**Kick-off: carrier for long racks, 3 t**

Steel stockholders and fabricators move plates and profiles on racks by crane or forklift, which ties up people and wide aisles. They want a low-profile lifting mobile robot that drives under a loaded rack, lifts it, carries it and sets it down. We sell such vehicles to order and expect 100 a year.

**Rack and load**
- Payload 3,000 kg, centred lengthwise. Its centre of mass lies up to 450 mm above the rack's underside and 40 mm off the centreline.
- The underside stands 415 mm above the floor, with 900 mm clear between the legs. Carried feet must clear the floor by 15 mm.
- Two sockets, 46 mm in bore, lie 780 mm apart on the centreline. Docking error is up to 10 mm.
- A code label sits at the middle of the underside, and others on the floor.

**Vehicle**
- At most 2,700 mm long, to fit the parking bays, and 900 kg, for a 1 t workshop crane.
- 0.8 m/s laden lengthwise. It must also travel sideways without turning its body, at 0.25 m/s or more.
- Raise or lower in 10 s.
- Floors have 3% ramps with abrupt breaks.
- Laden, it stops within 1 m from full speed. People walk nearby: ISO 3691-4 applies.
- One 8-hour shift between charges, driving a quarter of the time. Docks, which we'll build to suit, stand beside the track and at its ends. Exposed contacts must be dead away from a dock.
- Indoors, 5 to 40 °C, with dust and swarf.
- The battery must come out with the deck in place.

**Cost**
Production cost below €30,000.

**Means**
We have a general machine shop, sheet-metal and welding shops, a paint line and electrical assembly. Outside we can call on foundries, forges, moulders, extruders, gear cutters, heat treaters, printers and the usual catalogue suppliers.

The designer's answer:

**1. What 3 t asks of the vehicle**

I allow 800 kg for the vehicle, so 3.8 t moves.
- **Driving:** a 3% ramp takes 1.1 kN, rolling at 2% takes 0.75 kN, and 0.2 m/s² takes 0.76 kN. That is 2.6 kN in all.
- **Lifting:** payload and deck weigh about 31.5 kN.
- **Sideways stop:** the load's centre travels 887 mm above the floor. At 0.3 m/s², with the load 40 mm off centre, the tipping moment is about 2.0 kNm.

**2. Fitting under 415 mm**

The lowered deck's mats lie at 377 mm and its cones end at 400, which leaves 15 mm under the rack. A 60 mm stroke brings the mats to 437, so the rack rises 22 mm. The body ends at 261 mm. The gap between body and deck serves the safety scanners.

**3. Sideways travel without steering motors**

Four separately steered wheels would need eight motors. I use two modules, each with two driven wheels 400 mm apart under a slewing ring. A speed difference between the wheels turns the module, up to 120° each way. Four motors both drive and steer, which serves the cost aim. Mecanum wheels would also need only four, but their small rollers suit neither swarf nor this load.

Each 180 mm wheel needs 2.6 kN × 0.09 m / 4 = 59 Nm. A 2.39 Nm servo through 30:1 at 92% gives 66 Nm. Its 3,000 rpm gives 0.94 m/s.

Gear cases and motors sit between wheel plates 296 mm apart. Two 185 mm motors can't lie end to end there. A spur pair with 75 mm between centres lets them lie side by side. It gives 1.5:1, and a bought planetary wheel reducer gives the other 20:1.

**4. Grip, laden and empty, on a broken floor**

Springs could press the modules down against fixed casters. But on a dusty floor, at a friction of 0.25, 2.6 kN of drive needs about 10 kN on the wheels, and the empty vehicle weighs only 7.8 kN: such springs would lift it off its casters.

Instead, each end rests on a bogie that sways on two spherical bearings. The module lies 325 mm from the pivot and the casters 160 mm, so the module takes 160/485, a third, of whatever rests on the pivots. With the modules' own weight, the drive wheels carry 13.4 kN laden, which at 0.25 grips 3.3 kN against the 2.6 needed; empty, it is 0.9 against 0.55. Within the module, a rocker lets the wheels differ in height by 3° each way.

A 3% break asks about 1.4° of the bogie's 2.5°. The body's 30 mm floor clearance falls to about 16 mm over the crest.

The casters are bought, rated at 1,100 kg. They sweep a 97 mm radius, so 255 mm from the centreline is about as far out as the shell allows. In the sideways stop a leading caster carries (2.0 kNm + 24 kN × 0.285 m) / 0.51 m / 2 = 8.7 kN of its 10.8. If power fails, the brakes' 0.7 m/s² raises the moment to 3.2 kNm and that load to 9.8 kN. This counts on the brakes' rated torque; the most that they can give is to be had from their maker before release. I hold laden sideways travel to 0.3 m/s.

**5. Lifting in a shallow body**

A scissor lying at 10° would need 31.5 kN / tan 10° = 179 kN at its foot. Four 32 × 10 mm ball screws push straight up with 7.9 kN each, or 9.4 kN with the load 40 mm off centre.

One 400 W servo at each end drives two screws through a 25:1 T gearbox and two 2:1 bevel boxes. It gives 1.27 × 50 × 2π / 0.01 × 0.78 = 31 kN, against about 16 needed. Encoders keep the ends in step, which saves a shaft through the electrics. The screws turn at 60 rpm, so 60 mm takes 6 s. Ball screws run back: the load puts at most 0.5 Nm on a 1.5 Nm brake.

Each nut carries a hollow column round its screw, and two 30 mm shafts guide each head.

**6. A deck that may bend**

A long deck bends under load, and a welded one isn't exact. It therefore rests on a crowned steel button over each screw. Shoulder screws hold it with 5 mm of float each way; one bush in a round hole places it, and one in a slot aligns it.

The cones have 45 mm bases and 8 mm tips. In a 46 mm socket they catch an error of 19 mm. Their carriers have keys that stand in the deck's slots and take the side load.

**7. Seeing all round**

Two scanners stand at opposite corners. Their beam runs 295 mm above the floor, 25 mm under the deck's skirt. They stand on brackets from the frame, clear of cap and shell, and three pairs of push and pull screws level them.

**8. A welded frame with exact seats**

At 100 a year, cut and welded S355 needs no patterns. But welding moves plates, and milling a 2 m frame afterwards is costly. So each end's shelf is milled as a flat plate. Jacks, gearboxes, rib and pivot blocks are bolted to it, and only the end plate is welded on, about 150 mm from the nearest seat. Shims under the pivot pins take up what the frame and bogie welds leave.

**9. Power, charging and stops**

The battery is a 51.2 V, 80 Ah drawer behind a side panel. The side contacts and each end's contacts have a contactor of their own in the plus side. That alone would leave the minus contacts joined to the floating battery, so a fourth contactor switches the minus side of all three. A port's contactor and the fourth close only when sense taps show a charger between that port's own contacts. Once closed, they put the battery's own voltage on the taps. So they open before the wheels turn, and whenever the battery has reported no charging current for 1 s.

A protective stop is a powered ramp, then torque off and brakes on. At 0.7 m/s² it takes 0.94² / 1.4 = 0.63 m and 60 Nm a wheel.

**Making**
- Frame, bogies and deck: laser- or plasma-cut plate and sawn sections in S355, welded and painted. Seats are milled before welding.
- Pins, buttons, bushes and columns: turned. Wheel gears: hobbed and case-hardened.
- Jack housings and gear cases: milled aluminium, as 400 of each a year don't repay a die.
- Shells, panels and covers: 2 and 3 mm DC01, cut and bent.
- Bought: motors, reducers, ball screws, slewing rings, casters, tyres, battery and all electronics but one board.

**Assembly and service**
1. Weld and paint the frame. Bolt up both end frames and let them down between the cheeks.
2. Build the wheel drives into modules, and pin these under the bogies.
3. Lower the bogies in, fit and shim the pivot pins, and add the casters.
4. Fit jacks, then gearbox lines from below, then lift motors through the end plates' windows.
5. Fit electrics and cables. Motor cables rise through the slewing ring into a loose loop; clips keep the charging leads off the floor.
6. Slide on the shells and the battery; add panels and covers.
7. Fit the heads, set the deck on its buttons, screw it down from above and lay the mats.

The battery comes out after ten panel screws, three plugs and four screws. Each jack has two grease nipples, reached from the side with the deck raised. Four M16 bosses in the deck hoist the vehicle, and four lugs hoist it without the deck.

**Check against the brief**

| Target | Verdict |
|---|---|
| 3,000 kg, centre 450 high and 40 aside | Lift drives: met, 31 kN against 16. Casters: met in a powered sideways stop, 8.7 of 10.8 kN; on the brakes alone 9.8, open until their highest torque is known. Stresses and weld fatigue in deck, frame and bogies are to be worked out, and the whole vehicle load-tested |
| 900 mm between legs, 2,700 mm long | Met: 758 and 2,438 mm over the bumpers |
| Under 415 mm; feet 15 mm clear | Passing under: met, 400 mm. Feet: on a level floor 22 mm, less an estimated 4 mm of deck sag and what the tyres give, so to be tested; missed over a 3% break, which takes up to 14 mm beside the vehicle's middle. That leaves 22 − 14 − 4 = 4 mm, so the stroke must grow by 11 mm plus what the tyres give, and by more if a rack's feet stand far beyond the vehicle's ends, where the foot of a ramp rises towards them. The racks' length is to be asked for, and where the lowered jack finds that height is to be worked out |
| 10 mm docking error | The cones catch 19 mm; sliding a laden rack into line is to be tested |
| Label and floor codes | Cameras look up and down; reading to be tested |
| 900 kg | Met by estimate: 800 kg; to be weighed |
| 0.8 m/s; sideways 0.25 m/s | Met: 0.94 and 0.3 m/s |
| Lift in 10 s | Met: 6 s, or 7.1 s with 11 mm more stroke |
| 3% ramps and breaks | Driving: met by calculation. Rack feet: see above |
| Stop within 1 m | 0.63 m plus response time; to be tested |
| 8-hour shift | 4.1 kWh, charged to 95%, allows 490 W on average. Rolling takes 750 N × 0.94 m/s / 4 = 176 W and the 24 V supply at most 228 W, which leaves 86 W for low detectors, force sensors, steering brakes, losses, starts and ramps. These are to be added up before release, then tested; if they take more, battery and bay must grow |
| Dead contacts | Met by calculation: away from a dock both poles are open, at the latest 1 s after the charging current ends, and a sense tap passes at most 58 V / 100 kΩ = 0.6 mA. While one port charges, the others' minus contacts are joined to the battery too, but their plus contacts aren't; to be tested |
| Battery out under the deck | Met: it slides out sideways, its top at 225 mm, under the bay's lintel at 231 and the lowered deck's skirt at 320 |
| Dust and swarf, 5 to 40 °C | Felt wipers, and seals on slewing rings, casters and pivots; the ends are open underneath, so to be tested. How hot drives and electronics run at 40 °C is to be worked out |
| ISO 3691-4 | Missed as it stands: the scanners' beam, 295 mm up, passes over the lying test body of 200 mm diameter, and the contact edges feel it too late to stop from full speed. People walk nearby, so closed-off aisles won't do: detectors well under 200 mm must watch all sides, as far out as it takes to stop. Their places are to be worked out |
| €30,000 | Not costed: to be done before release, with the devices still missing from the model. No steering motors, two lift motors, bought casters and no milling after welding serve it |

**Weak spots**
- The casters' base is narrower than the deck, so the load's height and offset must be kept to. Force sensors at the four jacks must refuse a rack that is too heavy or too far off centre; their room and cost are to be worked out. They can't feel height, so marks for the racks come with the vehicle: an even load that starts 100 mm above the underside may reach 800, which puts its centre at 450. Each millimetre that it starts higher takes one off its top, and heavier pieces lie below.
- If power fails, the brakes alone stop the vehicle. Empty, its wheels then skid and a module may slew. A spring-applied brake on each slewing ring must hold the steering; its torque and room are to be worked out.
- The gap under the deck stays open, so the deck moves only while the scanners' field is clear.
- There is no hand crank. With a flat battery, the lift needs 48 V at the rescue socket.

**Not yet in the model below**
- Low detectors, force sensors, steering brakes and the longer stroke: no release without them.

design.py (build123d, millimetres) builds the pieces and their assembly, and ends with product, the parts list, where each made piece names the folder of its shop programs. Its other words: bodies: what moves as one, the first standing still; joins: how the copies of a body hold; joints: a tree, each at 0 in the pose drawn; stops: copies that meet at the end of a range; couples: gears, screws, belts and cables; rolls: how it runs on the floor; cables: drawn only; order: each copy with the way it comes from, and how far; show: about six seconds of the product at work; along: threaded on before the wire is fixed; carries: the load of its use; yearly: how many are made in a year; spec: the ratings, loads, sizes and flows of such a product; drives: what moves each axis; tools: tool points with their payload. Part 1 of 5:

FILE: design.py
"""Low-profile lifting carrier for 3 t: two bogies, each with a steered differential module and two casters, and four ball-screw jacks."""
from math import acos, asin, copysign, cos, degrees, pi, radians, sin, sqrt, tan

from build123d import *


# ---------------------------------------------------------------- sizes: outside
LENGTH, WIDTH, CORNER = 2400, 720, 100
END_X, SIDE_Y = LENGTH / 2, WIDTH / 2
BEND_X, BEND_Y = END_X - CORNER, SIDE_Y - CORNER
CLEARANCE = 30
SHEET, LID_T, RIM_T, RIM_W = 2, 3, 4, 24
SEAM, WELD_GAP, GLUE_GAP = 0.5, 0.3, 0.25
PANEL_X, PANEL_FLANGE = 565, 50
PANEL_SCREWS, PANEL_LOW_Z, PANEL_TOP_Y = [270 * k for k in range(-2, 3)], 50, 332
CAP_X, CAP_INSET = 1008, 14
COVER_X, COVER_Y, COVER_SCREW_Y, COVER_INSET, LEDGE_Y = 345, 265, 253, 40, 243
SPLIT_X = 795  # the cover over a drive module comes off without the one round the jacks
RECESS_L, RECESS_H, RECESS_Z, RECESS_DEPTH = 600, 95, 159.5, 38
INSULATOR_L, INSULATOR_H, INSULATOR_T, INSULATOR_Z = 582, 78, 20, 166
BAR_SINK_D, BAR_SINK, FIXING_SINK, WASHER_T = 14, 10, 9, 1.6
TERMINAL_X, TERMINAL_L, TERMINAL_W, TERMINAL_T, TERMINAL_Z, DISH_T = 22, 30, 13, 2.5, 5, 1.5  # tubular lug M6 and its conical washer
LEAD_X, TERMINAL_ROOM, STEEL_GAP = TERMINAL_L + 28, 16, 4  # a lead bends inward this far from its terminal's screw
PAN_SIZE = (RECESS_L + 1, RECESS_H + 1, RECESS_DEPTH - SHEET)
BAR_L, BAR_H, BAR_T, BAR_BEVEL, BAR_PITCH, BAR_THREAD = 244, 18, 16, 3, 220, 10
BARS = [(-167, 187), (-167, 140), (167, 140)]
GRILLE_X, GRILLE_Z, GRILLE_PITCH, GRILLE_HOLE = -450, 160, 6.5, 3
FITTING_X, FITTING_Z, FITTING_D, FITTING_L, M12_HOLE = 625, 200, 17, 14, 12.2
DRAIN_X, DRAIN_W, DRAIN_H = 594, 2, 7
LIGHT_Z, LIGHT_H, LIGHT_LEG, LIGHT_SLANT, LIGHT_T = 131, 23, 54, 19, 3
LED_T, LED_H = 7, 12
BUMPER_X, BUMPER_H, BUMPER_OUT = 1008, 27, 19
BUMPER_Z, BUMPER_LEAD_X, LEAD_HOLE, CHANNEL_X = CLEARANCE + BUMPER_H / 2, 1018, 6, BUMPER_X + 3
CHANNEL_H, CHANNEL_OUT, CHANNEL_BACK, CHANNEL_WALL, CHANNEL_LIP = 20, 9, 3, 1.5, 0.7
STOP_Y, STOP_Z, STOP_L, POCKET_SIDE, POCKET_DEPTH = -188, 205, 42, 76, 28
BUTTON_HOLE = 22.3  # 22 mm button hole, IEC 60947-5-1
CLUSTER_Y, CLUSTER_Z, CLUSTER_SIDE, CLUSTER_T, CLUSTER_BARREL = 192, 206, 54, 6, 30
CLUSTER_KEYS, CLUSTER_START, CLUSTER_L = [(-16, 18), (-16, 2)], (12, 19), 25
PORT_W, PORT_H, PORT_Z, PORT_DEPTH = 214, 81, 108.5, 20
ELECTRODE_L, ELECTRODE_H, ELECTRODE_T, ELECTRODE_THREAD = 204, 25, 16, 10
SCANNER_X, SCANNER_Y, SCANNER_D, SCANNER_H, SCANNER_ROOM = 1082, 286, 84, 80, 90
SCAN_PLANE, SCAN_WINDOW = 50, 24  # the beam's height over the scanner's foot, and the window round it
SEAT_L, SEAT_W, SEAT_H, SEAT_PITCH, SEAT_SINK, SEAT_BEVEL = 100, 110, 21, 78, 7, 2
DECK_TOP, DECK_T, DECK_EDGE, DECK_RIM_T, DECK_BEVEL = 372, 8, 35, 5, 2
DECK_UNDER = DECK_TOP - DECK_T
SKIRT_X, SKIRT_DROP = 975, 17
MAT_T, MAT_INSET = 5, 18
WINDOW, WINDOW_DEPTH, MAT_WINDOW, COLLAR_WALL, COLLAR_R = 120, 30, 145, 5, 7
CONE_X, CONE_D, CONE_BAND, CONE_H, CONE_TIP, CONE_RING = 390, 45, 10, 28, 8, 66
SLOT_X, SLOT_Y, SLOT_L, SLOT_W, KEY_L, KEY_W = 400, 104, 120, 40, 100, 16

# ---------------------------------------------------------------- sizes: frame and deck frame
BASE_T, PLATE_T, HEAVY_T = 6, 10, 12
FLOOR = CLEARANCE + BASE_T
BEAM_L, BEAM_H, BEAM_W, BEAM_WALL, BEAM_R, BEAM_IN = 1600, 220, 40, 5, 8, 275
BEAM_OUT, BEAM_Y = BEAM_IN + BEAM_W, BEAM_IN + BEAM_W / 2
FRAME_TOP = FLOOR + BEAM_H
BODY_TOP = FRAME_TOP + LID_T
DUCT_D, OUTLET_D, GROMMET_WALL = 50, 25, 2
REAR_DUCT, TRUNK_DUCT, FRONT_DUCT, SIGNAL_DUCT = (196, 165), (240, 218), (292, 165), (120, 190)
BULKHEAD_X, RIB_X, RIB_W, RIB_SCREW_Y, EDGE_THREAD = 337, 1000, 476, 180, 10
RIB_WINDOW, RIB_WINDOW_Z, RIB_THREAD = (260, 62, 15), 64, 16
HOIST_LUG, HOIST_LUG_H, HOIST_LUG_Y = 40, 30, 215
CHEEK_FROM, CHEEK_TO, CHEEK_NOSE, TAB_XS, TAB_L, TAB_H, TAB_PLAY = 650, 975, 1005, (700, 930), 40, 5, 0.4
SHELF_FROM, SHELF_STEP, SHELF_TO, TONGUE_W = 805, 1020, 1160, 280
SHELF_T, SHELF_UNDER, FACED_TO, FACED_W, FACED_R = 15, 140, 1009, 486, 11
SHELF_TOP, FACING = SHELF_UNDER + HEAVY_T, (SHELF_T - HEAVY_T) / 2
SHELF_RAW = SHELF_TOP + FACING
RIB_H = BODY_TOP - SHELF_TOP
SERVICE_WAY, SERVICE_WAY_Z = (204, 78, 8), 103
END_PLATE_W, PANEL_RAIL_L, PANEL_RAIL_H, PANEL_RAIL_T = 270, 2 * PANEL_X - 10, 25, 8
FOOT_X, FOOT_L, FOOT_PITCH = 780, 360, 240
SWING_R, BAY_Y, DROP_X, DROP_Y = 256, 260, 962, 85
PAD_L, BOSS_X, BOSS_D, BOSS_NECK, BOSS_L, BOSS_THREAD = 160, 745, 45, 36, 28, 16
LONG_RIB_YS, LONG_RIB_H, CROSS_RIB_XS, CROSS_RIB_H, RIB_END_H = (135, 245), 75, (200, 780), 42, 24
CARRIER_L, CARRIER_W, CARRIER_T, CONE_SPIGOT, CONE_SEAT = 120, 240, 12, 20, 6
SPIGOT_L, SPIGOT_D, CONE_THREAD = DECK_T + CONE_SEAT - 0.5, CONE_SPIGOT - 0.02, 17

# ---------------------------------------------------------------- sizes: drive module
MODULE_X, TRACK, WHEEL_D, WHEEL_W, HUB_D = 600, 400, 180, 70, 150
AXLE_Z = WHEEL_D / 2
STEER, ROCK = 120, 3
GEAR_MODULE, PINION_TEETH, GEAR_TEETH, GEAR_W, BACKLASH, REDUCER_RATIO = 2, 30, 45, 20, 0.1, 20
RING_TEETH, ENCODER_TEETH = 120, 18
PINION_HUB, PINION_HUB_H, GEAR_FIT = 34, 13, 0.02
DOWEL_D, DOWEL_L, DOWEL_FIT = 6, 16, 0.02
MOTOR_OFFSET = GEAR_MODULE * (PINION_TEETH + GEAR_TEETH) / 2
ENCODER_X = GEAR_MODULE * (RING_TEETH + ENCODER_TEETH) / 2
WHEEL_PLATE_Y, WHEEL_PLATE_L, WHEEL_PLATE_H = 148, 298, 112
CASE_H, CASE_DEPTH, CASE_FROM, CASE_TO, CASE_ROOM, PILOT_SEAT, MOTOR_THREAD = 38, 24, -58, 122, 2, 4, 10
MOTOR_SIDE, MOTOR_L, MOTOR_PILOT, MOTOR_CIRCLE, MOTOR_SHAFT, MOTOR_FLANGE = 80, 185, 70, 90, 19, 8
REDUCER_PILOT, REDUCER_SHAFT, REDUCER_BODY, REDUCER_FACE = 50, 16, 104, 38
HUB_WEB, HUB_ROOM = 14, 140
WHEEL_FROM = TRACK / 2 - WHEEL_W / 2 - WHEEL_PLATE_Y
ROCKER_X, ROCKER_T, ROCKER_H, HUMP_Y, M10_DEPTH = 125, 20, 80, 60, 22
BUSH_D, BUSH_BORE, BUSH_FLANGE, ROCKER_COLLAR = 25, 20, 32, 2
PRESS, RUN, END_PLAY, LEAD_IN = 0.05, 0.05, 0.2, 0.5
BUSH_PLAY = 0.1  # a bush closes by its press fit, and half of this is left
TYRE_PRESS = 0.09  # a tyre's band is sold 0.2 to 0.3 under the hub's size
LUG_X, LUG_W, LUG_NOSE, PIN_SEAT = ROCKER_X + ROCKER_T + ROCKER_COLLAR + END_PLAY, 84, 24, 22
PIN_FLANGE, PIN_FLANGE_T, PIN_THREAD = 44, 5, 10
NIPPLE_THREAD, GREASE_WAY, GREASE_HOLE, GREASE_Z = 8, 5, 3, 31
SWIVEL_Z, SWIVEL_D, SWIVEL_L, SWIVEL_W = 155, 232, 356, 140
HUMP_H = round((SWIVEL_Z - AXLE_Z - HUMP_Y * sin(radians(ROCK))) / cos(radians(ROCK)), 1)
RING_Z, RING_H, RING_BORE, RING_RACE, RING_STEP, RING_SEAT = SWIVEL_Z + HEAVY_T, 30, 120, 174, 7, 2
POST_R, POST_D, POST_L = 140, 25, 24
POST_ANGLE = STEER + 2 * degrees(asin(POST_D / 2 / POST_R))
ENCODER_D, ENCODER_H, ENCODER_PILOT, ENCODER_PILOT_H, ENCODER_SHAFT, ENCODER_SHAFT_L = 58, 28, 36, 10, 10, 20  # clamping flange 58
ENCODER_GEAR_Z, ENCODER_GEAR_W, ENCODER_HUB, ENCODER_HUB_H = 190, 10, 22, 8  # its teeth run above a tyre that is steered across and rocked up

# ---------------------------------------------------------------- sizes: bogies and casters
# Each end of the frame rests on a bogie, which gives a third of its load to the drive module and the rest to two casters.
# With 3 t the drive wheels carry 13.4 kN and each caster 6 kN. A module follows the floor 21 above and below its casters.
# Load limits: the centre of 3 t lies 500 over the deck and 50 beside its middle at most; the cones centre the rack.
# Only the casters hold it upright sideways: 24 kN on contacts 225 ahead and 285 behind give 5.4 kN m. At both limits a sideways stop asks 2.4 kN m
# on the drives' ramp and 3.6 on the brakes alone; a leading caster then carries 9.0 or 10.2 of its 10.8 kN, and a trailing one still 1.8.
PIVOT_X, PIVOT_Z, SWAY = 925, 195, 2.5
MODULE_Z, MODULE_T, MODULE_FROM, MODULE_TO, MODULE_WAY = RING_Z + RING_H + RING_STEP - RING_SEAT, 20, -130, 190, 80
MODULE_TOP, ENCODER_Z = MODULE_Z + MODULE_T, MODULE_Z + ENCODER_PILOT_H
CASTER_X, CASTER_Y, CASTER_D, CASTER_TRAIL, CASTER_H = 1085, 255, 100, 30, 140
CASTER_TYRE, CASTER_CROWN, CASTER_GAP, CASTER_AXLE = 50, 1.5, 17, 20
CASTER_PLATE, CASTER_PLATE_T = (110, 135), 14  # top plate of EN 12532, holes 80 x 105
ARM_IN, ARM_T, ARM_FROM, ARM_KNEE, ARM_TOP, HEEL_X = 245, 25, 520, 700, 240, 90
ARM_OUT = ARM_IN + ARM_T
HEEL_DROP = round((PIVOT_Z - SHELF_RAW - HEEL_X * sin(radians(SWAY))) / cos(radians(SWAY)), 1)
BALL_BORE, BALL_D, BALL_W, RACE_D, RACE_W, RACE_SHOULDER = 30, 40.7, 22, 47, 18, 42  # spherical plain bearing GE 30, ISO 12240-1
RACE_SEAT, BALL_Y = RACE_D - 0.02, ARM_OUT - RACE_W / 2
BLOCK_L, BLOCK_H, BLOCK_PLAY, BLOCK_THREAD, PIVOT_SEAT, PIVOT_FLANGE, PIVOT_FLANGE_T = 150, 75, 0.1, 24, 35, 70, 8
BLOCK_TOP, PIVOT_THREAD, BRACKET_THREAD = SHELF_TOP + BLOCK_H, 15, 17
# Shim rings DIN 988 under each pivot pin's flange, 0 to 4 as the welded frame and bogie measure, centre the bogie and set its end play
SHIM_D, SHIM_T = 45, 2
PIVOT_FACE = BEAM_OUT + PLATE_T + SHIM_T

# ---------------------------------------------------------------- sizes: scanner mounts
# A scanner stands on the frame, clear of cap and shell. Its beam runs 25 under the deck's skirt and 32 over the panel's screws.
# Three pairs of screws, one pushing and one pulling, level it by 0.6 degrees a turn, 2 degrees each way, and lock it.
BRACKET_T, BRACKET_W, BRACKET_TAIL, LEVEL_D, LEVEL_CIRCLE, LEVEL_SPLAY, LEVEL_GAP, PUSH_L = 6, 38, 55, 120, 104, 7, 6, 16
BRACKET_TOP = BLOCK_TOP + BRACKET_T
LEVEL_Z = BRACKET_TOP + LEVEL_GAP
SCANNER_Z = LEVEL_Z + BRACKET_T

# ---------------------------------------------------------------- sizes: lift
JACK_X, JACK_Y, STROKE, OVERRUN, LEAD, SCREW_D = 900, 190, 60, 3, 10, 32
T_RATIO, BEVEL_RATIO = 25, 2
COUPLING_D, COUPLING_L, COUPLING_HUB, JAW_L, SPIDER_T, STUB_D = 40, 66, 25, 14, 12, 16  # jaw coupling of size 19
BOX, BOX_STUB, T_NOSE = 80, (JACK_Y - COUPLING_L) / 2, 130
LINE_Z = SHELF_UNDER - BOX / 2
LIFT_SIDE, LIFT_MOTOR_L, LIFT_PILOT, LIFT_CIRCLE, LIFT_SHAFT = 60, 125, 50, 70, 14
GUARD_D, GUARD_WALL, GUARD_L, GUARD_SEAT = 50, 2, JACK_Y - BOX - 2 * END_PLAY, 5
HOUSING_L, HOUSING_W, HOUSING_R, HOUSING_H, HOUSING_THREAD = 184, 100, 12, FRAME_TOP - SHELF_TOP, 22
PILOT_D, PILOT_H, CHAMBER_D, CHAMBER_Z, WEB_D, RELIEF_D, RELIEF_H = 62, 5, 84, 24, 33, 42, 1
# Each jack has two nipples above the end cover, in reach from the side. The housing's fills a well round the thrust bearing's balls, the column's the nut.
WELL_D, WELL_Z, WELL_WAY, WELL_WAY_AT, WELL_FEED_Z, WELL_FEED_L, WAY_PLUG_THREAD = 62, 17, 9, (26, 42), 20, 38, 7
NUT_WAY, NUT_WAY_R, NUT_PORT, NUT_NIPPLE_Z, NIPPLE_ROOM, WIPER_NOTCH = 7.5, 30.5, 4, 68, 20, 13
JOURNAL, BEARING_D, RADIAL_W, THRUST_W, THRUST_Z, SCREW_END = 25, 47, 12, 15, 13, 18  # the keyed end passes through both bearings
BEARING_SEAT, THRUST_SEAT, JOURNAL_SEAT = BEARING_D - 0.02, BEARING_D + 0.4, JOURNAL + 0.01  # 6005 in N7 on k6; 51205 centres itself
SHOULDER_Z = SHELF_TOP + THRUST_Z + THRUST_W
NUT_D, NUT_FLANGE, NUT_FLANGE_H, NUT_H = 50, 80, 14, 75
SCREW_COLLAR, SCREW_COLLAR_H, SCREW_FLOAT = 40, 5, 0.5
NUT_Z = SHOULDER_Z + SCREW_COLLAR_H + OVERRUN
SCREW_TOP, SCREW_FOOT = NUT_Z + NUT_H + STROKE + OVERRUN, SHELF_UNDER - BOX - 2
DISC_D, DISC_T, DISC_THREAD, END_DISC_D, END_DISC_T, END_THREAD = 46, 10, 22, 34, 4, 18
BUTTON_D, BUTTON_H, BUTTON_R, BUTTON_SEAT, BUTTON_SPIGOT = 40, 3.5, 500, 20, 7
PAD_Z = DECK_UNDER - HEAVY_T
HEAD_W, HEAD_SEAT, HEAD_RELIEF, HEAD_TOP = 90, 2, 4, PAD_Z - BUTTON_H
HEAD_Z = HEAD_TOP - HEAVY_T
# Two shoulder screws ISO 7379 and wide washers keep the deck on each button. They leave it 5 each way in plan, for a welded frame and deck that hold 3,
# and 2.5 in height, of which the deck's 7 mrad under 3 t use 0.35. One bush in a round hole places the deck, and one in a slot aligns it.
SHOULDER_D, SHOULDER_L, SHOULDER_THREAD, SHOULDER_HEAD, SHOULDER_HEAD_H = 10, 16, 13, 16, 7
FLOAT_HOLE, FLOAT_SLOT, FLOAT_POCKET, PAD_WEB, WIDE_WASHER, WIDE_WASHER_T, LOCATING_PLAY = 20, 30, 48, 7, 34, 3, 0.3
COLUMN_D, COLUMN_BORE, COLUMN_Z, COLUMN_THREAD, GUIDE_THREAD = 80, 51, NUT_Z + NUT_FLANGE_H, 15, 24
COLUMN_L = HEAD_Z + HEAD_SEAT - COLUMN_Z
GUIDE_X, GUIDE_D, GUIDE_L, GUIDE_BUSH_D, GUIDE_BUSH_L, GUIDE_ROOM = 70, 30, 226, 38, 70, 34
WIPER_T, WIPER_GRIP = 4, 1  # the cover squeezes it to 3
LIMIT_L, LIMIT_THREAD, LIMIT_LEAD, PORT_PLUG_L = 55, 45, 1.5, 8
# The lower limit switch sees the nut's flange arrive, the upper one sees a guide shaft's end leave: x, height in the housing, and the room it looks into.
# A switch acts with less than half of its face covered, so at its end of the stroke each edge stands above the switch's axis.
LIMIT_PORTS = [(0, NUT_Z - LIMIT_LEAD - SHELF_TOP, CHAMBER_D), (-GUIDE_X, HEAD_Z + HEAD_SEAT - GUIDE_L + STROKE - LIMIT_LEAD - SHELF_TOP, GUIDE_ROOM)]

# ---------------------------------------------------------------- sizes: electrics
# The battery is a drawer behind the far panel: it slides out over the panel's rail, through a bay between signal beam and stub beam.
BATTERY_X, BATTERY_L, BATTERY_W, BATTERY_H, BATTERY_FRONT = -186, 262, 540, 162, 310
BAY_L, BAY_BAR_H, BAY_BAR_WALL, BAY_BAR_R, BAY_BACK_Y = BATTERY_L + 12, 25, 3, 5, -190
TRIM_L, TRIM_DEPTH, TRIM_WALL = 28, 8, 1.5
BAY_FROM, BAY_TO, BATTERY_Z = BATTERY_X - BAY_L / 2, BATTERY_X + BAY_L / 2, FLOOR + BAY_BAR_H + SHEET
BATTERY_TRAY, STANDOFF = (BATTERY_L + 4, BATTERY_W, 30), {3: 4.2, 5: 7.1}
BATTERY_PLUGS, BATTERY_PLUG_X, BATTERY_PLUG_L = [(76, 18), (150, 18), (166, 10)], 86, 10  # plus, minus, data: height and diameter
MOTOR_PLUGS, LIFT_PLUGS, ENCODER_PLUG_Z = [(-50, 6, -128), (-50, 6, -152)], [(-40, 12, -50), (-40, -12, -80)], 20
TRAY_X, TRAY_L, TRAY_W, TRAY_T, TRAY_TOP = 192, 268, 476, 3, FLOOR + 15
BOARD_AT, BOARD_L, BOARD_W, BOARD_T, BOARD_Z = (192, 15), 190, 110, 1.6, TRAY_TOP + 7
BOARD_PLUGS = {"supply": (-72, -43), "main coil": (-46, -43), "side port": (-20, -43), "rear port": (20, -43), "front port": (46, -43), "speaker": (72, -43),
               "pilot": (80, 10), "battery": (-80, 0), "lights": (-58, 43), "safety": (-24, 43), "drives": (30, 43), "computer": (74, 43), "minus": (58, -23)}
CHARGE_PORTS = {"side port": (104, -208), "rear port": (192, -208), "front port": (280, -208)}  # each has a contactor of its own
CHARGE_MINUS = (267, -72)  # a fourth contactor, in the minus side of all three
WALL_Z, GLAND_Z, HATCH_D = 150, 20, 64
DRIVE_X, DRIVE_YS, DRIVE_TRAY_L, DRIVE_TRAY_W = 1086, (-88, 0, 88), 146, 270
JUNCTION_X, EAR, EAR_T, PLUG_H = 910, 12, 3, 8
HOLDER_L, HOLDER_H, HOLDER_GRIP = 260, 100, 12
HOLDER_T = END_X - SHEET - SEAM - SHELF_TO - PLATE_T
POST_W, POST_H, POST_FOOT, CAMERA_Y, CAMERA_ZS = 70, 214, 45, 30, (95, 222)
CAMERA_HOLE, FLOOR_HOLE, GLASS_D, CAMERA_H, SPEAKER_D, SPEAKER_T = 44, 50, 60, 40, 68, 41
ANTENNAS, ANTENNA_STUD, SCANNER_PLUG_L = [(110, 80), (270, 80)], 12, 12

# ---------------------------------------------------------------- sizes: cable clips
# The ends are open underneath. Clips keep the charging leads off the floor, and the motors' and the safety edges' leads out of the wheels' swing.
CLIP_W, CLIP_WALL, CLIP_TAB, CLIP_REACH, CLIP_THREAD, SPACER_D, SPACER_L = 12, 2.5, 1.6, 18, 12, 10, 35
CHARGE_BUNDLE, CHARGE_LANE_X, CHARGE_LANE_Y, MOUTH_CLIP_X, INNER_CLIP_Y = 16, 957, 267, 855, 135
MOTOR_BUNDLE, MOTOR_CLIP_X, MOTOR_LANE_Y = 14, 165, 128
EDGE_CLIP, EDGE_CLIP_T, EDGE_LEAD_D, EDGE_LANE, EDGE_CLIP_ZS = 20, 2, 4, 14, (90, 180)


def grid(a, b):
    return [(x * a / 2, y * b / 2) for x in (-1, 1) for y in (-1, 1)]


def ring(d, count, start=0):
    return [(d / 2 * cos(radians(start + 360 * k / count)), d / 2 * sin(radians(start + 360 * k / count))) for k in range(count)]


def shifted(points, x, y=0):
    return [(u + x, v + y) for u, v in points]


def both_ends(points):
    return points + [(-x, -y) for x, y in points]


# Cased units: length, width, height, and the sockets on the lid as x, y, cable diameter.
UNITS = {
    "Main contactor": (50, 56, 62, [(-14, -12, 10), (14, -12, 10), (0, 17, 4)]),
    "Charge contactor": (50, 56, 62, [(-14, -16, 8), (14, -16, 8), (0, 0, 8), (-12, 17, 5)]),
    "Distribution block": (110, 60, 40, [(-44, 14, 8), (-22, 14, 10), (2, 14, 10), (26, 14, 6), (-44, -16, 8), (-26, -16, 8), (44, -16, 8), (-3, -16, 13),
                                         (20, -16, 13), (41, 14, 8), (46, -1.5, 8)]),
    "Converter": (110, 60, 42, [(40, -15, 6), (-40, -15, 5), (-40, 15, 6)]),
    "Safety controller": (90, 70, 85, [(-30, -20, 5), (0, -20, 5), (30, -20, 5), (-25, 18, 11), (25, 18, 11), (0, 18, 5)]),
    "Computer": (110, 160, 55, [(-35, -60, 5), (-10, -60, 5), (15, -60, 5), (40, -60, 5), (-35, 55, 5)]),
    "Radio": (80, 56, 30, [(25, 12, 5), (-25, -14, 3), (0, -14, 3)]),
    "Servo drive": (116, 78, 29, [(42, -14, 13), (42, 14, 13), (15, -18, 5), (15, 18, 5), (-22, -16, 8), (-22, 16, 6)]),
    "Junction box": (76, 110, 30, [(x, y, 5) for x in (-5, 12, 29) for y in (-44, -22, 22, 44)] + [(-26, 0, 11)]),
}
ON_TRAY = {"Main contactor": [(100, -145)], "Charge contactor": [*CHARGE_PORTS.values(), CHARGE_MINUS], "Distribution block": [(230, -145)],
           "Converter": [(150, -78)],
           "Safety controller": [(120, 110)], "Computer": [(254, 155)], "Radio": [(116, 185)]}
# On the far beam's outer wall, seen from outside: place along it, length, width, height, and the glands as side, height over the middle, cable diameter.
ON_WALL = {
    "Isolator": (-430, 70, 90, 32, [(1, -36, 10), (1, 36, 10)]),
    "Fuse block": (-130, 90, 90, 38, [(-1, 36, 10), (1, 15, 10), (1, 0, 8), (1, -13, 6), (-1, 15, 8)]),
    "Rescue socket": (-280, 60, 60, 32, [(1, 15, 8), (1, -15, 8)]),
}


def ears(unit, x=0, y=0):
    return [(x + side * (UNITS[unit][0] + EAR) / 2, y) for side in (-1, 1)]


def wall_ears(unit, x=0, y=0):
    return [(x, y + side * (ON_WALL[unit][2] + EAR) / 2) for side in (-1, 1)]


# ---------------------------------------------------------------- hole patterns
CLEAR = {3: 3.4, 4: 4.5, 5: 5.5, 6: 6.6, 8: 9, 10: 11, 12: 13.5, 16: 17}
PITCH = {3: 0.5, 4: 0.7, 5: 0.8, 6: 1, 8: 1.25, 10: 1.5, 12: 1.75, 16: 2}
SINK = 2.24  # ISO 10642 head over thread
CLINCH = {3: 4.2, 4: 5.4, 5: 6.4}  # holes for self-clinching nuts
DIAGONAL = sqrt(0.5)
CAP_SCREWS = [(x, side * y) for side in (-1, 1) for x, y in (
    (CAP_X + CAP_INSET, SIDE_Y - CAP_INSET), (BEND_X + (CORNER - CAP_INSET) * DIAGONAL, BEND_Y + (CORNER - CAP_INSET) * DIAGONAL),
    (END_X - CAP_INSET, 219), (END_X - CAP_INSET, 73))]
FOOT_SCREWS = [(side * FOOT_PITCH / 2, 0) for side in (-1, 1)]
LEG_SCREWS = [p for side in (-1, 1) for p in shifted(FOOT_SCREWS, FOOT_X, side * (SIDE_Y - CAP_INSET))]
END_FOOT_SCREWS = [(END_X - CAP_INSET, y) for y, _ in FOOT_SCREWS]
BUMPER_SIDE_X, BUMPER_END_YS = 1065, (-225, -75, 75, 225)
LEDGE_SCREWS = [-BULKHEAD_X, BULKHEAD_X]
MIDDLE_COVER_SCREWS, MODULE_COVER_SCREWS = ([(x, side * COVER_SCREW_Y) for x in (start + COVER_INSET, end - COVER_INSET) for side in (-1, 1)]
                                            for start, end in ((-COVER_X, COVER_X), (COVER_X, SPLIT_X)))
END_COVER_SCREWS = [(x, side * y) for x, y in ((SPLIT_X + COVER_INSET, COVER_SCREW_Y), (RIB_X, RIB_SCREW_Y)) for side in (-1, 1)]
COVER_SCREWS = MIDDLE_COVER_SCREWS + both_ends(MODULE_COVER_SCREWS + END_COVER_SCREWS)
SEAT_SCREWS, SCANNER_SCREWS, SCANNER_WAY = grid(SEAT_PITCH, SEAT_PITCH), ring(60, 3, 90), 24
PULL_SCREWS, PUSH_SCREWS = (ring(LEVEL_CIRCLE, 3, 30 + side * LEVEL_SPLAY) for side in (-1, 1))
INSULATOR_SCREWS = BARS + [(90, 188)]
BAR_SCREWS = [(x + side * BAR_PITCH / 2, z) for x, z in BARS for side in (-1, 1)]
BAR_TERMINALS, BAR_SLOTS, BAR_LEADS = (shifted(BARS, TERMINAL_X + share * LEAD_X) for share in (0, 0.5, 1))
SPEAKER_SCREWS, SPEAKER_LEAD_X = [(-44, 0), (44, 0)], GRILLE_X + 75
CLUSTER_SCREWS = [(-19, -19), (19, 19)]
ELECTRODE_ZS, ELECTRODE_PITCH = (-21, 21), 180
ELECTRODE_SCREWS, HOLDER_SCREWS = grid(ELECTRODE_PITCH, 2 * ELECTRODE_ZS[1]), grid(238, 50)
CARRIER_SCREWS = grid(90, 130)
REDUCER_SCREWS, HUB_SCREWS, MOTOR_SCREWS = ring(84, 6), ring(120, 8), ring(MOTOR_CIRCLE, 4, 45)
CASE_SCREWS, CASE_DOWELS = ([(x, side * 47) for x in xs for side in (-1, 1)] for xs in ((-46, 108), (31,)))
ROCKER_SCREWS = grid(2 * ROCKER_X + ROCKER_T, 50)
LUG_SCREWS, PIN_SCREWS, PIVOT_SCREWS = grid(2 * LUG_X + ROCKER_T, 50), ring(34, 2), ring(54, 4, 45)
CHEEK_SCREWS = shifted(grid(116, 38), 0, -4)  # about the pivot
BLOCK_SCREWS, BRACKET_SCREWS = ([(side * pitch / 2, 0) for side in (-1, 1)] for pitch in (66, 80))  # under and on top of a pivot block
RIB_SCREWS = [(side * (60 + 50 * k), 0) for side in (-1, 1) for k in range(4)]
TURNING_POST, FIXED_POSTS = (-POST_R, 0), [ring(2 * POST_R, 1, 180 + side * POST_ANGLE)[0] for side in (-1, 1)]
OUTER_RING_SCREWS, INNER_RING_SCREWS = ring(205, 8, 22.5), ring(146, 8, 22.5)
ENCODER_SCREWS = ring(48, 3, 60)
CASTER_SCREWS, HOUSING_SCREWS, BOX_SCREWS, DECK_SCREWS = grid(80, 105), grid(104, 70), grid(60, 60), both_ends([(50, 22)])
NUT_SCREWS, GUIDES, LIFT_MOTOR_SCREWS = ring(65, 4, 45), [(-GUIDE_X, 0), (GUIDE_X, 0)], ring(LIFT_CIRCLE, 4, 45)
JACK_SPOTS = [(JACK_X, side * JACK_Y) for side in (1, -1)]
DECK_THREADS, BOSSES = both_ends(shifted(CARRIER_SCREWS, SLOT_X)), grid(2 * BOSS_X, 2 * JACK_Y)
BATTERY_SCREWS, TRAY_POSTS = shifted(grid(294, 90), 0, BATTERY_Z + BATTERY_H / 2), grid(240, 120) + [(-44, -226), (-14, 226)]
BOARD_SCREWS = [(x * (BOARD_L / 2 - 6), y * (BOARD_W / 2 - 6)) for x in (-1, 0, 1) for y in (-1, 1)]
DRIVE_SCREWS = [p for y in DRIVE_YS for p in ears("Servo drive", 0, y)]
UNIT_SCREWS = [p for name, points in ON_TRAY.items() for at in points for p in ears(name, *at)]
WALL_SCREWS = [p for name, (x, *_) in ON_WALL.items() for p in wall_ears(name, x, WALL_Z)]
POST_SCREWS, CAMERA_PITCH = [(side * 20, CAMERA_Y + 30) for side in (-1, 1)], 30
CAMERA_SCREWS = [(side * CAMERA_PITCH / 2, z) for z in CAMERA_ZS for side in (-1, 1)]
CLAMP_HOLES, SHELF_CLAMPS = grid(200, 320), [(-72, side * BEAM_Y) for side in (-1, 1)]  # they hold module plate and shelf on the mill
PANEL_RAIL_SCREWS = [(x, PANEL_LOW_Z - FLOOR - PANEL_RAIL_H / 2) for x in PANEL_SCREWS]
LEDGE_NUTS = {4: [(x, PANEL_TOP_Y) for x in PANEL_SCREWS], 5: [(x, y) for x, y in COVER_SCREWS if y > LEDGE_Y]}
SHELF_JACKS = shifted(JACK_SPOTS, -JACK_X)
SHELF_BLOCK_SCREWS = [p for side in (1, -1) for p in shifted(BLOCK_SCREWS, PIVOT_X - JACK_X, side * BEAM_Y)]
SHELF_RIB_SCREWS = [(RIB_X - JACK_X, y) for y, _ in RIB_SCREWS]
MOTOR_CLIP_SCREWS = [(MOTOR_CLIP_X, side * (MOTOR_LANE_Y + CLIP_REACH)) for side in (-1, 1)]
# A charging lead clip's screw in the shelf's underside, and the way to its loop. A shelf is tapped on both sides, and so fits either end.
CHARGE_CLIP_SCREWS = [(MOUTH_CLIP_X, CHARGE_LANE_Y - CLIP_REACH, SHELF_UNDER - FACING, 90), (CHARGE_LANE_X - CLIP_REACH, INNER_CLIP_Y, SHELF_UNDER, 0)]
SHELF_THREADS = {8: [p for at in SHELF_JACKS + [(0, 0)] for p in shifted(BOX_SCREWS, *at)],
                 5: shifted(DRIVE_SCREWS, DRIVE_X - JACK_X) + ears("Junction box", JUNCTION_X - JACK_X)
                 + [(x - JACK_X, side * y) for x, y, *_ in CHARGE_CLIP_SCREWS for side in (-1, 1)]}
# In each beam's inner and outer wall, seen from outside: place along it, height over the ground, diameter.
BAR_OUTLETS, WALL_DUCT = [(*at, OUTLET_D) for at in BAR_LEADS], (0, WALL_Z, DUCT_D)
BAY_THREADS = [(x - BATTERY_X, z, 6) for x, z in BATTERY_SCREWS]
BEAM_HOLES = {"Power beam": ([(*at, DUCT_D) for at in (REAR_DUCT, TRUNK_DUCT, FRONT_DUCT)] + BAR_OUTLETS,
                             BAR_OUTLETS + [(SPEAKER_LEAD_X, GRILLE_Z, OUTLET_D)] + [(GRILLE_X + x, GRILLE_Z, 4) for x, _ in SPEAKER_SCREWS]),
              "Signal beam": ([(-SIGNAL_DUCT[0], SIGNAL_DUCT[1], DUCT_D), WALL_DUCT], [WALL_DUCT] + [(*at, 5) for at in WALL_SCREWS] + BAY_THREADS[:2]),
              "Stub beam": ([], BAY_THREADS[2:])}
BEAM_ENDS = {"Power beam": (-BEAM_L / 2, BEAM_L / 2), "Signal beam": (-BEAM_L / 2, -BAY_TO), "Stub beam": (-BAY_FROM, BEAM_L / 2)}

FOOT = (Align.CENTER, Align.CENTER, Align.MIN)
END_FACE, NEAR_FACE = Plane.YZ.offset(END_X), Plane.XZ.offset(SIDE_Y)
FLIP = Rot(180, 0, 0)


# ---------------------------------------------------------------- features, made at each current location
def rod(d, z0, z1, mode=Mode.ADD):
    with Locations((0, 0, z0)):
        Cylinder(d / 2, z1 - z0, align=FOOT, mode=mode)


def bore(d, z0, z1):
    rod(d, z0, z1, Mode.SUBTRACT)


def block(length, width, z0, z1, r=0, mode=Mode.ADD):
    with BuildPart() as tool:
        with BuildSketch(Plane.XY.offset(z0)):
            RectangleRounded(length, width, r) if r else Rectangle(length, width)
        extrude(amount=z1 - z0)
    add(tool.part, mode=mode)


def turn(*profile, mode=Mode.ADD):
    """Revolves a profile of (diameter, z) about Z."""
    with BuildPart() as tool:
        with BuildSketch(Plane.XZ):
            Polygon(*[(d / 2, z) for d, z in profile], align=None)
        revolve(axis=Axis.Z)
    add(tool.part, mode=mode)


def seat(d, mouth, floor):
    """A fitting bore with its lead-in."""
    lead = LEAD_IN if floor > mouth else -LEAD_IN
    turn((0, mouth), (d + 2 * LEAD_IN, mouth), (d, mouth + lead), (d, floor), (0, floor), mode=Mode.SUBTRACT)


def pilot_depth(size, depth):
    return depth + 3 * PITCH[size]


def tapped(size, mouth, floor):
    """A blind thread with its pilot hole and the drill's point."""
    way, core = (1 if floor > mouth else -1), size - PITCH[size]
    end = mouth + way * pilot_depth(size, abs(floor - mouth))
    turn((0, mouth), (size, mouth), (size, floor), (core, floor), (core, end), (0, end + way * 0.3 * core), mode=Mode.SUBTRACT)


def drilled_way(d, mouth, floor):
    """A blind hole with the drill's point."""
    turn((0, mouth), (d, mouth), (d, floor), (0, floor + copysign(0.3 * d, floor - mouth)), mode=Mode.SUBTRACT)


def countersunk(size, mouth, floor):
    way = 1 if floor > mouth else -1
    turn((0, mouth), (SINK * size, mouth), (CLEAR[size], mouth + way * (SINK * size - CLEAR[size]) / 2), (CLEAR[size], floor), (0, floor), mode=Mode.SUBTRACT)


def circles(d, points):
    with Locations(*points):
        Circle(d / 2, mode=Mode.SUBTRACT)


KEYS = {14: (5, 2), 16: (5, 2), 18: (6, 2.5), 19: (6, 2.5)}  # DIN 6885 A: width, and height over the shaft
KEY_ROOM = 0.3


def key(shaft, z0, z1):
    width, proud = KEYS[shaft]
    with Locations((shaft / 2, 0)):
        block(2 * proud, width - 0.02, z0, z1)


def keyed_bore(shaft, z0, z1, fit=0.0):
    width, proud = KEYS[shaft]
    bore(shaft + fit, z0, z1)
    with Locations((shaft / 2, 0)):
        block(2 * (proud + KEY_ROOM), width, z0, z1, mode=Mode.SUBTRACT)


def gear_outline(teeth):
    """Involute teeth of 20 degrees, the first on +X."""
    pitch = GEAR_MODULE * teeth / 2
    base, tip, root = pitch * cos(radians(20)), pitch + GEAR_MODULE, pitch - 1.25 * GEAR_MODULE
    involute = lambda angle: tan(angle) - angle
    half = lambda r: (pi * GEAR_MODULE / 2 - BACKLASH) / (2 * pitch) + involute(radians(20)) - involute(acos(min(1, base / r)))
    at = lambda r, angle: (r * cos(angle), r * sin(angle))
    step, start, blend = 2 * pi / teeth, max(base, root + 0.4 * GEAR_MODULE), 0.12 * GEAR_MODULE / root
    edges = []
    for k in range(teeth):
        a, foot = k * step, half(start) + blend
        for side in (-1, 1):
            edges.append(Edge.make_line(at(root, a + side * foot), at(start, a + side * half(start))))
            edges.append(Edge.make_three_point_arc(*[at(r, a + side * half(r)) for r in (start, pitch, tip)]))
        edges.append(Edge.make_three_point_arc(*[at(tip, a + side * half(tip)) for side in (-1, 0, 1)]))
        edges.append(Edge.make_line(at(root, a + foot), at(root, a + step - foot)))
    face = Face(Wire(edges))
    return face if face.normal_at().Z > 0 else -face


def plan(inset):
    with BuildSketch() as outline:
        RectangleRounded(LENGTH - 2 * inset, WIDTH - 2 * inset, CORNER - inset)
    return outline.sketch


def end_band(outer, inner, start):
    """A strip round one end, between two insets from the body's outline."""
    with BuildSketch() as band:
        add(plan(outer))
        if inner:
            add(plan(inner), mode=Mode.SUBTRACT)
        split(bisect_by=Plane.YZ.offset(start))
    return band.sketch


def angle_section(long, short, t):
    """A bent angle: the outer corner at the origin, legs along +Y and +X, inside radius t."""
    with BuildSketch() as section:
        Polygon((0, 0), (short, 0), (short, t), (t, t), (t, long), (0, long), align=None)
        fillet(section.vertices().sort_by_distance((0, 0, 0))[0], 2 * t)
        fillet(section.vertices().sort_by_distance((t, t, 0))[0], t)
    return section.sketch


def tray(length, width, depth, sides=4):
    """A folded tray, by its inside sizes; the inside of its floor is z = 0."""
    with BuildPart() as part:
        block(length - 2 * SHEET, width - 2 * SHEET * (sides == 4), -SHEET, 0)
        for angle, reach, run in ((0, length, width), (180, length, width), (90, width, length), (270, width, length))[:sides]:
            wall = Plane((-reach / 2 - SHEET, 0, -SHEET), x_dir=(1, 0, 0), z_dir=(0, -1, 0))
            with BuildSketch(Rot(0, 0, angle) * wall.location):
                add(angle_section(depth + SHEET, 4 * SHEET, SHEET))
            extrude(amount=run / 2 - SHEET * (sides == 4), both=True)
    return part.part


# ---------------------------------------------------------------- frame
def make_base_plate():
    with BuildPart() as part:
        with BuildSketch():
            Rectangle(2 * CHEEK_TO, WIDTH - 2 * (SHEET + SEAM))
            with Locations(*both_ends([(END_X, 0)])):
                RectangleRounded(2 * (END_X - MODULE_X + SWING_R), 2 * BAY_Y, 30, mode=Mode.SUBTRACT)
            circles(FLOOR_HOLE, [(0, 0)])
            with Locations(*[p for x in TAB_XS for p in grid(2 * x, 2 * BEAM_OUT + PLATE_T)]):
                Rectangle(TAB_L + TAB_PLAY, PLATE_T + 2 * WELD_GAP, mode=Mode.SUBTRACT)
            circles(5, POST_SCREWS + shifted(TRAY_POSTS, TRAY_X))
        extrude(amount=BASE_T)
        with Locations(*both_ends(LEG_SCREWS)):
            countersunk(4, 0, BASE_T)
    return part.part


def box_section(width, height, wall, r):
    with BuildSketch() as section:
        RectangleRounded(width, height, r)
        RectangleRounded(width - 2 * wall, height - 2 * wall, r - wall, mode=Mode.SUBTRACT)
    return section.sketch


def beam(name):
    """Box beam and cable duct along X."""
    start, end = BEAM_ENDS[name]
    with BuildPart() as part:
        extrude(Plane.YZ.offset(start) * box_section(BEAM_W, BEAM_H, BEAM_WALL, BEAM_R), end - start)
        for side, holes in zip((-1, 1), BEAM_HOLES[name]):
            for x, z, d in holes:
                with Locations(Plane.XZ.location * Pos(x, z - FLOOR - BEAM_H / 2)):
                    bore(d, *sorted((0, side * BEAM_W)))
    return part.part


def make_power_beam():
    return beam("Power beam")


def make_signal_beam():
    return beam("Signal beam")


def make_stub_beam():
    return beam("Stub beam")


def make_bay_bar():
    """Sill and lintel of the battery's bay, and the support of its far end. The lintel is the rear trunk's duct."""
    with BuildPart() as part:
        extrude(Plane.YZ * box_section(BEAM_W, BAY_BAR_H, BAY_BAR_WALL, BAY_BAR_R), BAY_L / 2, both=True)
    return part.part


def make_edge_trim():
    """Clips over the lintel's sawn edge, under the trunk. That edge is x = 0, and its underside z = 0."""
    with BuildPart() as part:
        with Locations(((TRIM_WALL - TRIM_DEPTH) / 2, 0)):
            block(TRIM_DEPTH + TRIM_WALL, TRIM_L, -TRIM_WALL, BAY_BAR_WALL + TRIM_WALL)
        fillet(part.edges().filter_by(Axis.Y).group_by(Axis.X)[-1], TRIM_WALL)
        with Locations((-TRIM_DEPTH / 2, 0)):
            block(TRIM_DEPTH, TRIM_L, 0, BAY_BAR_WALL, mode=Mode.SUBTRACT)
    return part.part


def make_bulkhead():
    """Shuts the electrics off from a wheel bay."""
    with BuildPart() as part:
        with BuildSketch():
            Rectangle(2 * BEAM_IN, BEAM_H, align=(Align.CENTER, Align.MIN))
        extrude(amount=PLATE_T)
        with Locations(*[Pos(side * COVER_SCREW_Y, 0, PLATE_T / 2) * Rot(-90, 0, 0) for side in (-1, 1)]):
            tapped(4, BEAM_H, BEAM_H - EDGE_THREAD)
    return part.part


def make_lifting_lug():
    """Takes an eye bolt DIN 580 M16, to hoist the carrier while its deck is off."""
    with BuildPart() as part:
        block(HOIST_LUG, HOIST_LUG, 0, HOIST_LUG_H)
        bore(BOSS_THREAD, 0, HOIST_LUG_H)
    return part.part

def make_cheek():
    """Its tabs stand in the base plate's slots, and so set the jacks' distance. Its origin is the bogie's pivot."""
    with BuildPart() as part:
        with BuildSketch():
            with Locations((-PIVOT_X, -PIVOT_Z)):
                Polygon((CHEEK_FROM, FLOOR), (CHEEK_TO, FLOOR), (CHEEK_NOSE, SHELF_UNDER), (CHEEK_NOSE, FRAME_TOP), (CHEEK_FROM, FRAME_TOP), align=None)
                with Locations(*[(x, FLOOR) for x in TAB_XS]):
                    Rectangle(TAB_L, 2 * TAB_H)
            circles(PIVOT_SEAT + 2, [(0, 0)])
            circles(CLEAR[8], PIVOT_SCREWS)
            circles(CLEAR[12], CHEEK_SCREWS)
        extrude(amount=PLATE_T)
    return part.part


def make_pivot_block():
    """Bolted into its seat on the shelf, and to the cheek. Its origin is the pivot, and its outer face is up."""
    foot, top = SHELF_TOP - PIVOT_Z, BLOCK_TOP - PIVOT_Z
    upright = lambda points: [Pos(x, 0, BEAM_W / 2) * Rot(-90, 0, 0) for x, _ in points]
    with BuildPart() as part:
        with Locations((0, (foot + top) / 2)):
            block(BLOCK_L, BLOCK_H, 0, BEAM_W)
        seat(PIVOT_SEAT, BEAM_W, 0)
        with Locations(*PIVOT_SCREWS):
            tapped(6, BEAM_W, BEAM_W - PIVOT_THREAD)
        with Locations(*CHEEK_SCREWS):
            tapped(12, BEAM_W, BEAM_W - BLOCK_THREAD)
        with Locations(*upright(BLOCK_SCREWS)):
            tapped(12, foot, foot + BLOCK_THREAD)
        with Locations(*upright(BRACKET_SCREWS)):
            tapped(8, top, top - BRACKET_THREAD)
    return part.part


def faced_area():
    """The shelf's seat for jacks, rib and gearboxes; it runs out over the inner edge."""
    with BuildSketch() as area:
        with Locations((FACED_TO - JACK_X, 0)):
            RectangleRounded(FACED_TO - SHELF_FROM + 2 * FACED_R, FACED_W, FACED_R, align=(Align.MAX, Align.CENTER))
    return area.sketch


def block_seats():
    """They hold both pivots in line, and run out over the shelf's sides."""
    with BuildSketch() as seats:
        with Locations(*[(PIVOT_X - JACK_X, side * BEAM_Y) for side in (-1, 1)]):
            RectangleRounded(BLOCK_L + BLOCK_PLAY, BEAM_W + 2 * (FACED_R + 2), FACED_R)
    return seats.sketch


def make_shelf():
    """Milled as a flat plate. What stands on its seats is bolted; only the end plate is welded on, far from them. Its origin is the middle of the lift."""
    with BuildPart() as part:
        with BuildSketch(Plane.XY.offset(-FACING)) as outline:
            with Locations((SHELF_FROM - JACK_X, 0)):
                Rectangle(SHELF_STEP - SHELF_FROM, 2 * (BEAM_OUT - 1), align=(Align.MIN, Align.CENTER))
                Rectangle(SHELF_TO - SHELF_FROM, TONGUE_W, align=(Align.MIN, Align.CENTER))
            fillet(outline.vertices().group_by(Axis.X)[1].sort_by(Axis.Y)[1:3], 8)
            circles(2 * SWING_R, [(MODULE_X - JACK_X, 0)])
            circles(DUCT_D, [(DROP_X - JACK_X, DROP_Y)])
            circles(GUIDE_ROOM, [p for at in SHELF_JACKS for p in shifted(GUIDES, *at)])
            circles(CLEAR[12], [p for at in SHELF_JACKS for p in shifted(HOUSING_SCREWS, *at)] + SHELF_BLOCK_SCREWS)
            circles(CLEAR[6], SHELF_CLAMPS + SHELF_RIB_SCREWS)
            for size, points in SHELF_THREADS.items():
                circles(size, points)
        extrude(amount=SHELF_T)
        for z, area in ((-FACING, faced_area()), (HEAVY_T, faced_area()), (HEAVY_T, block_seats())):
            extrude(Pos(0, 0, z) * area, FACING, mode=Mode.SUBTRACT)
        with Locations(*SHELF_JACKS):
            seat(PILOT_D, HEAVY_T, 0)
    return part.part


def rib_outline(foot=0.0):
    with BuildSketch() as outline:
        with Locations((0, foot)):
            Rectangle(RIB_W, RIB_H - foot, align=(Align.CENTER, Align.MIN))
        with Locations((0, RIB_WINDOW_Z)):
            RectangleRounded(*RIB_WINDOW, mode=Mode.SUBTRACT)
    return outline.sketch


def make_shelf_rib():
    """Bolted on the shelf by its milled edge, it stiffens it between the bogie's arms and carries the end cover."""
    with BuildPart() as part:
        extrude(Plane.XZ * rib_outline(), HEAVY_T / 2, both=True)
        with Locations(*RIB_SCREWS):
            tapped(6, 0, RIB_THREAD)
        with Locations((-RIB_SCREW_Y, 0), (RIB_SCREW_Y, 0)):
            tapped(5, RIB_H, RIB_H - EDGE_THREAD)
    return part.part


def make_end_plate():
    """With the charge holder off, the lift motor and its screws come out through the window; the gearboxes stay on their screws."""
    with BuildPart() as part:
        with BuildSketch():
            Rectangle(END_PLATE_W, SHELF_RAW - FLOOR, align=(Align.CENTER, Align.MIN))
            with Locations((0, SERVICE_WAY_Z - FLOOR)):
                RectangleRounded(*SERVICE_WAY, mode=Mode.SUBTRACT)
            circles(5, shifted(HOLDER_SCREWS, 0, PORT_Z - FLOOR))
        extrude(amount=PLATE_T)
    return part.part


def make_end_foot():
    """Carries the shell's end, between the casters."""
    with BuildPart() as part:
        with BuildSketch():
            with Locations((SHELF_TO, 0)):
                Rectangle(END_X - SHEET - SEAM - SHELF_TO, END_PLATE_W, align=(Align.MIN, Align.CENTER))
        extrude(amount=BASE_T)
        with Locations(*END_FOOT_SCREWS):
            countersunk(4, 0, BASE_T)
    return part.part


def make_panel_rail():
    with BuildPart() as part:
        with BuildSketch():
            Rectangle(PANEL_RAIL_L, PANEL_RAIL_H)
            circles(4, PANEL_RAIL_SCREWS)
        extrude(amount=PANEL_RAIL_T)
    return part.part


# ---------------------------------------------------------------- bogie
def make_right_arm():
    """Its origin is the pivot, and its outer face is up. A heel meets the shelf at each end of the sway."""
    nose, knee, waist = ARM_FROM - PIVOT_X, ARM_KNEE - PIVOT_X, MODULE_X + MODULE_TO - PIVOT_X
    pad_from, pad_to = (CASTER_X + side * CASTER_PLATE[0] / 2 - PIVOT_X for side in (-1, 1))
    under, top, sole = MODULE_Z - PIVOT_Z, ARM_TOP - PIVOT_Z, CASTER_H + MODULE_T - PIVOT_Z
    with BuildPart() as part:
        with BuildSketch() as outline:
            Polygon((nose, under), (knee, under), (-HEEL_X, -HEEL_DROP), (HEEL_X, -HEEL_DROP), (pad_from - 5, sole), (pad_to, sole), (pad_to, sole + 25),
                    (pad_from, sole + 52), (40, top), (waist, top), (nose, top - 10), align=None)
            fillet([outline.vertices().sort_by_distance(corner)[0] for corner in ((knee, under, 0), (pad_from, sole + 52, 0), (40, top, 0))], 60)
            circles(RACE_SHOULDER, [(0, 0)])
        extrude(amount=ARM_T)
        seat(RACE_SEAT, ARM_T, ARM_T - RACE_W)
    return part.part


def make_left_arm():
    with BuildPart() as part:
        add(make_right_arm())
        mirror(about=Plane.YZ, mode=Mode.REPLACE)
    return part.part


def make_module_plate():
    """Milled flat, and then welded between the arms; the seams lie far from the slewing ring's seat."""
    with BuildPart() as part:
        with BuildSketch() as outline:
            with Locations((MODULE_FROM, 0)):
                Rectangle(MODULE_TO - MODULE_FROM, 2 * ARM_IN, align=(Align.MIN, Align.CENTER))
            fillet(outline.vertices().group_by(Axis.X)[0], ARM_FROM - MODULE_X - MODULE_FROM)
            circles(MODULE_WAY, [(0, 0)])
            circles(ENCODER_PILOT + 0.4, [(ENCODER_X, 0)])
            circles(CLEAR[6], CLAMP_HOLES)
        extrude(amount=MODULE_T)
        bore(RING_RACE + END_PLAY, 0, RING_SEAT)
        with Locations((ENCODER_X, 0)):
            bore(ENCODER_D + 2, ENCODER_Z - MODULE_Z, MODULE_T)
            with Locations(*ENCODER_SCREWS):
                countersunk(4, 0, MODULE_T)
        for size, points in ((8, INNER_RING_SCREWS), (12, FIXED_POSTS)):
            with Locations(*points):
                countersunk(size, MODULE_T, 0)
        with Locations(*MOTOR_CLIP_SCREWS):
            tapped(5, MODULE_T, MODULE_T - CLIP_THREAD)
    return part.part


def make_caster_pad():
    with BuildPart() as part:
        with BuildSketch():
            RectangleRounded(*CASTER_PLATE, 10)
            circles(CLEAR[10], CASTER_SCREWS)
        extrude(amount=MODULE_T)
    return part.part


def pivot_pin_profile():
    d, seat_d = BALL_BORE - 0.02, PIVOT_SEAT - 0.03
    shoulder, tip = PIVOT_FACE - BALL_Y - BALL_W / 2 - END_PLAY, PIVOT_FACE - ARM_IN - 2
    return [(PIVOT_FLANGE, -PIVOT_FLANGE_T), (PIVOT_FLANGE, 0), (seat_d, 0), (seat_d, shoulder - LEAD_IN), (seat_d - 2 * LEAD_IN, shoulder), (d, shoulder),
            (d, tip - 1), (d - 2, tip)]
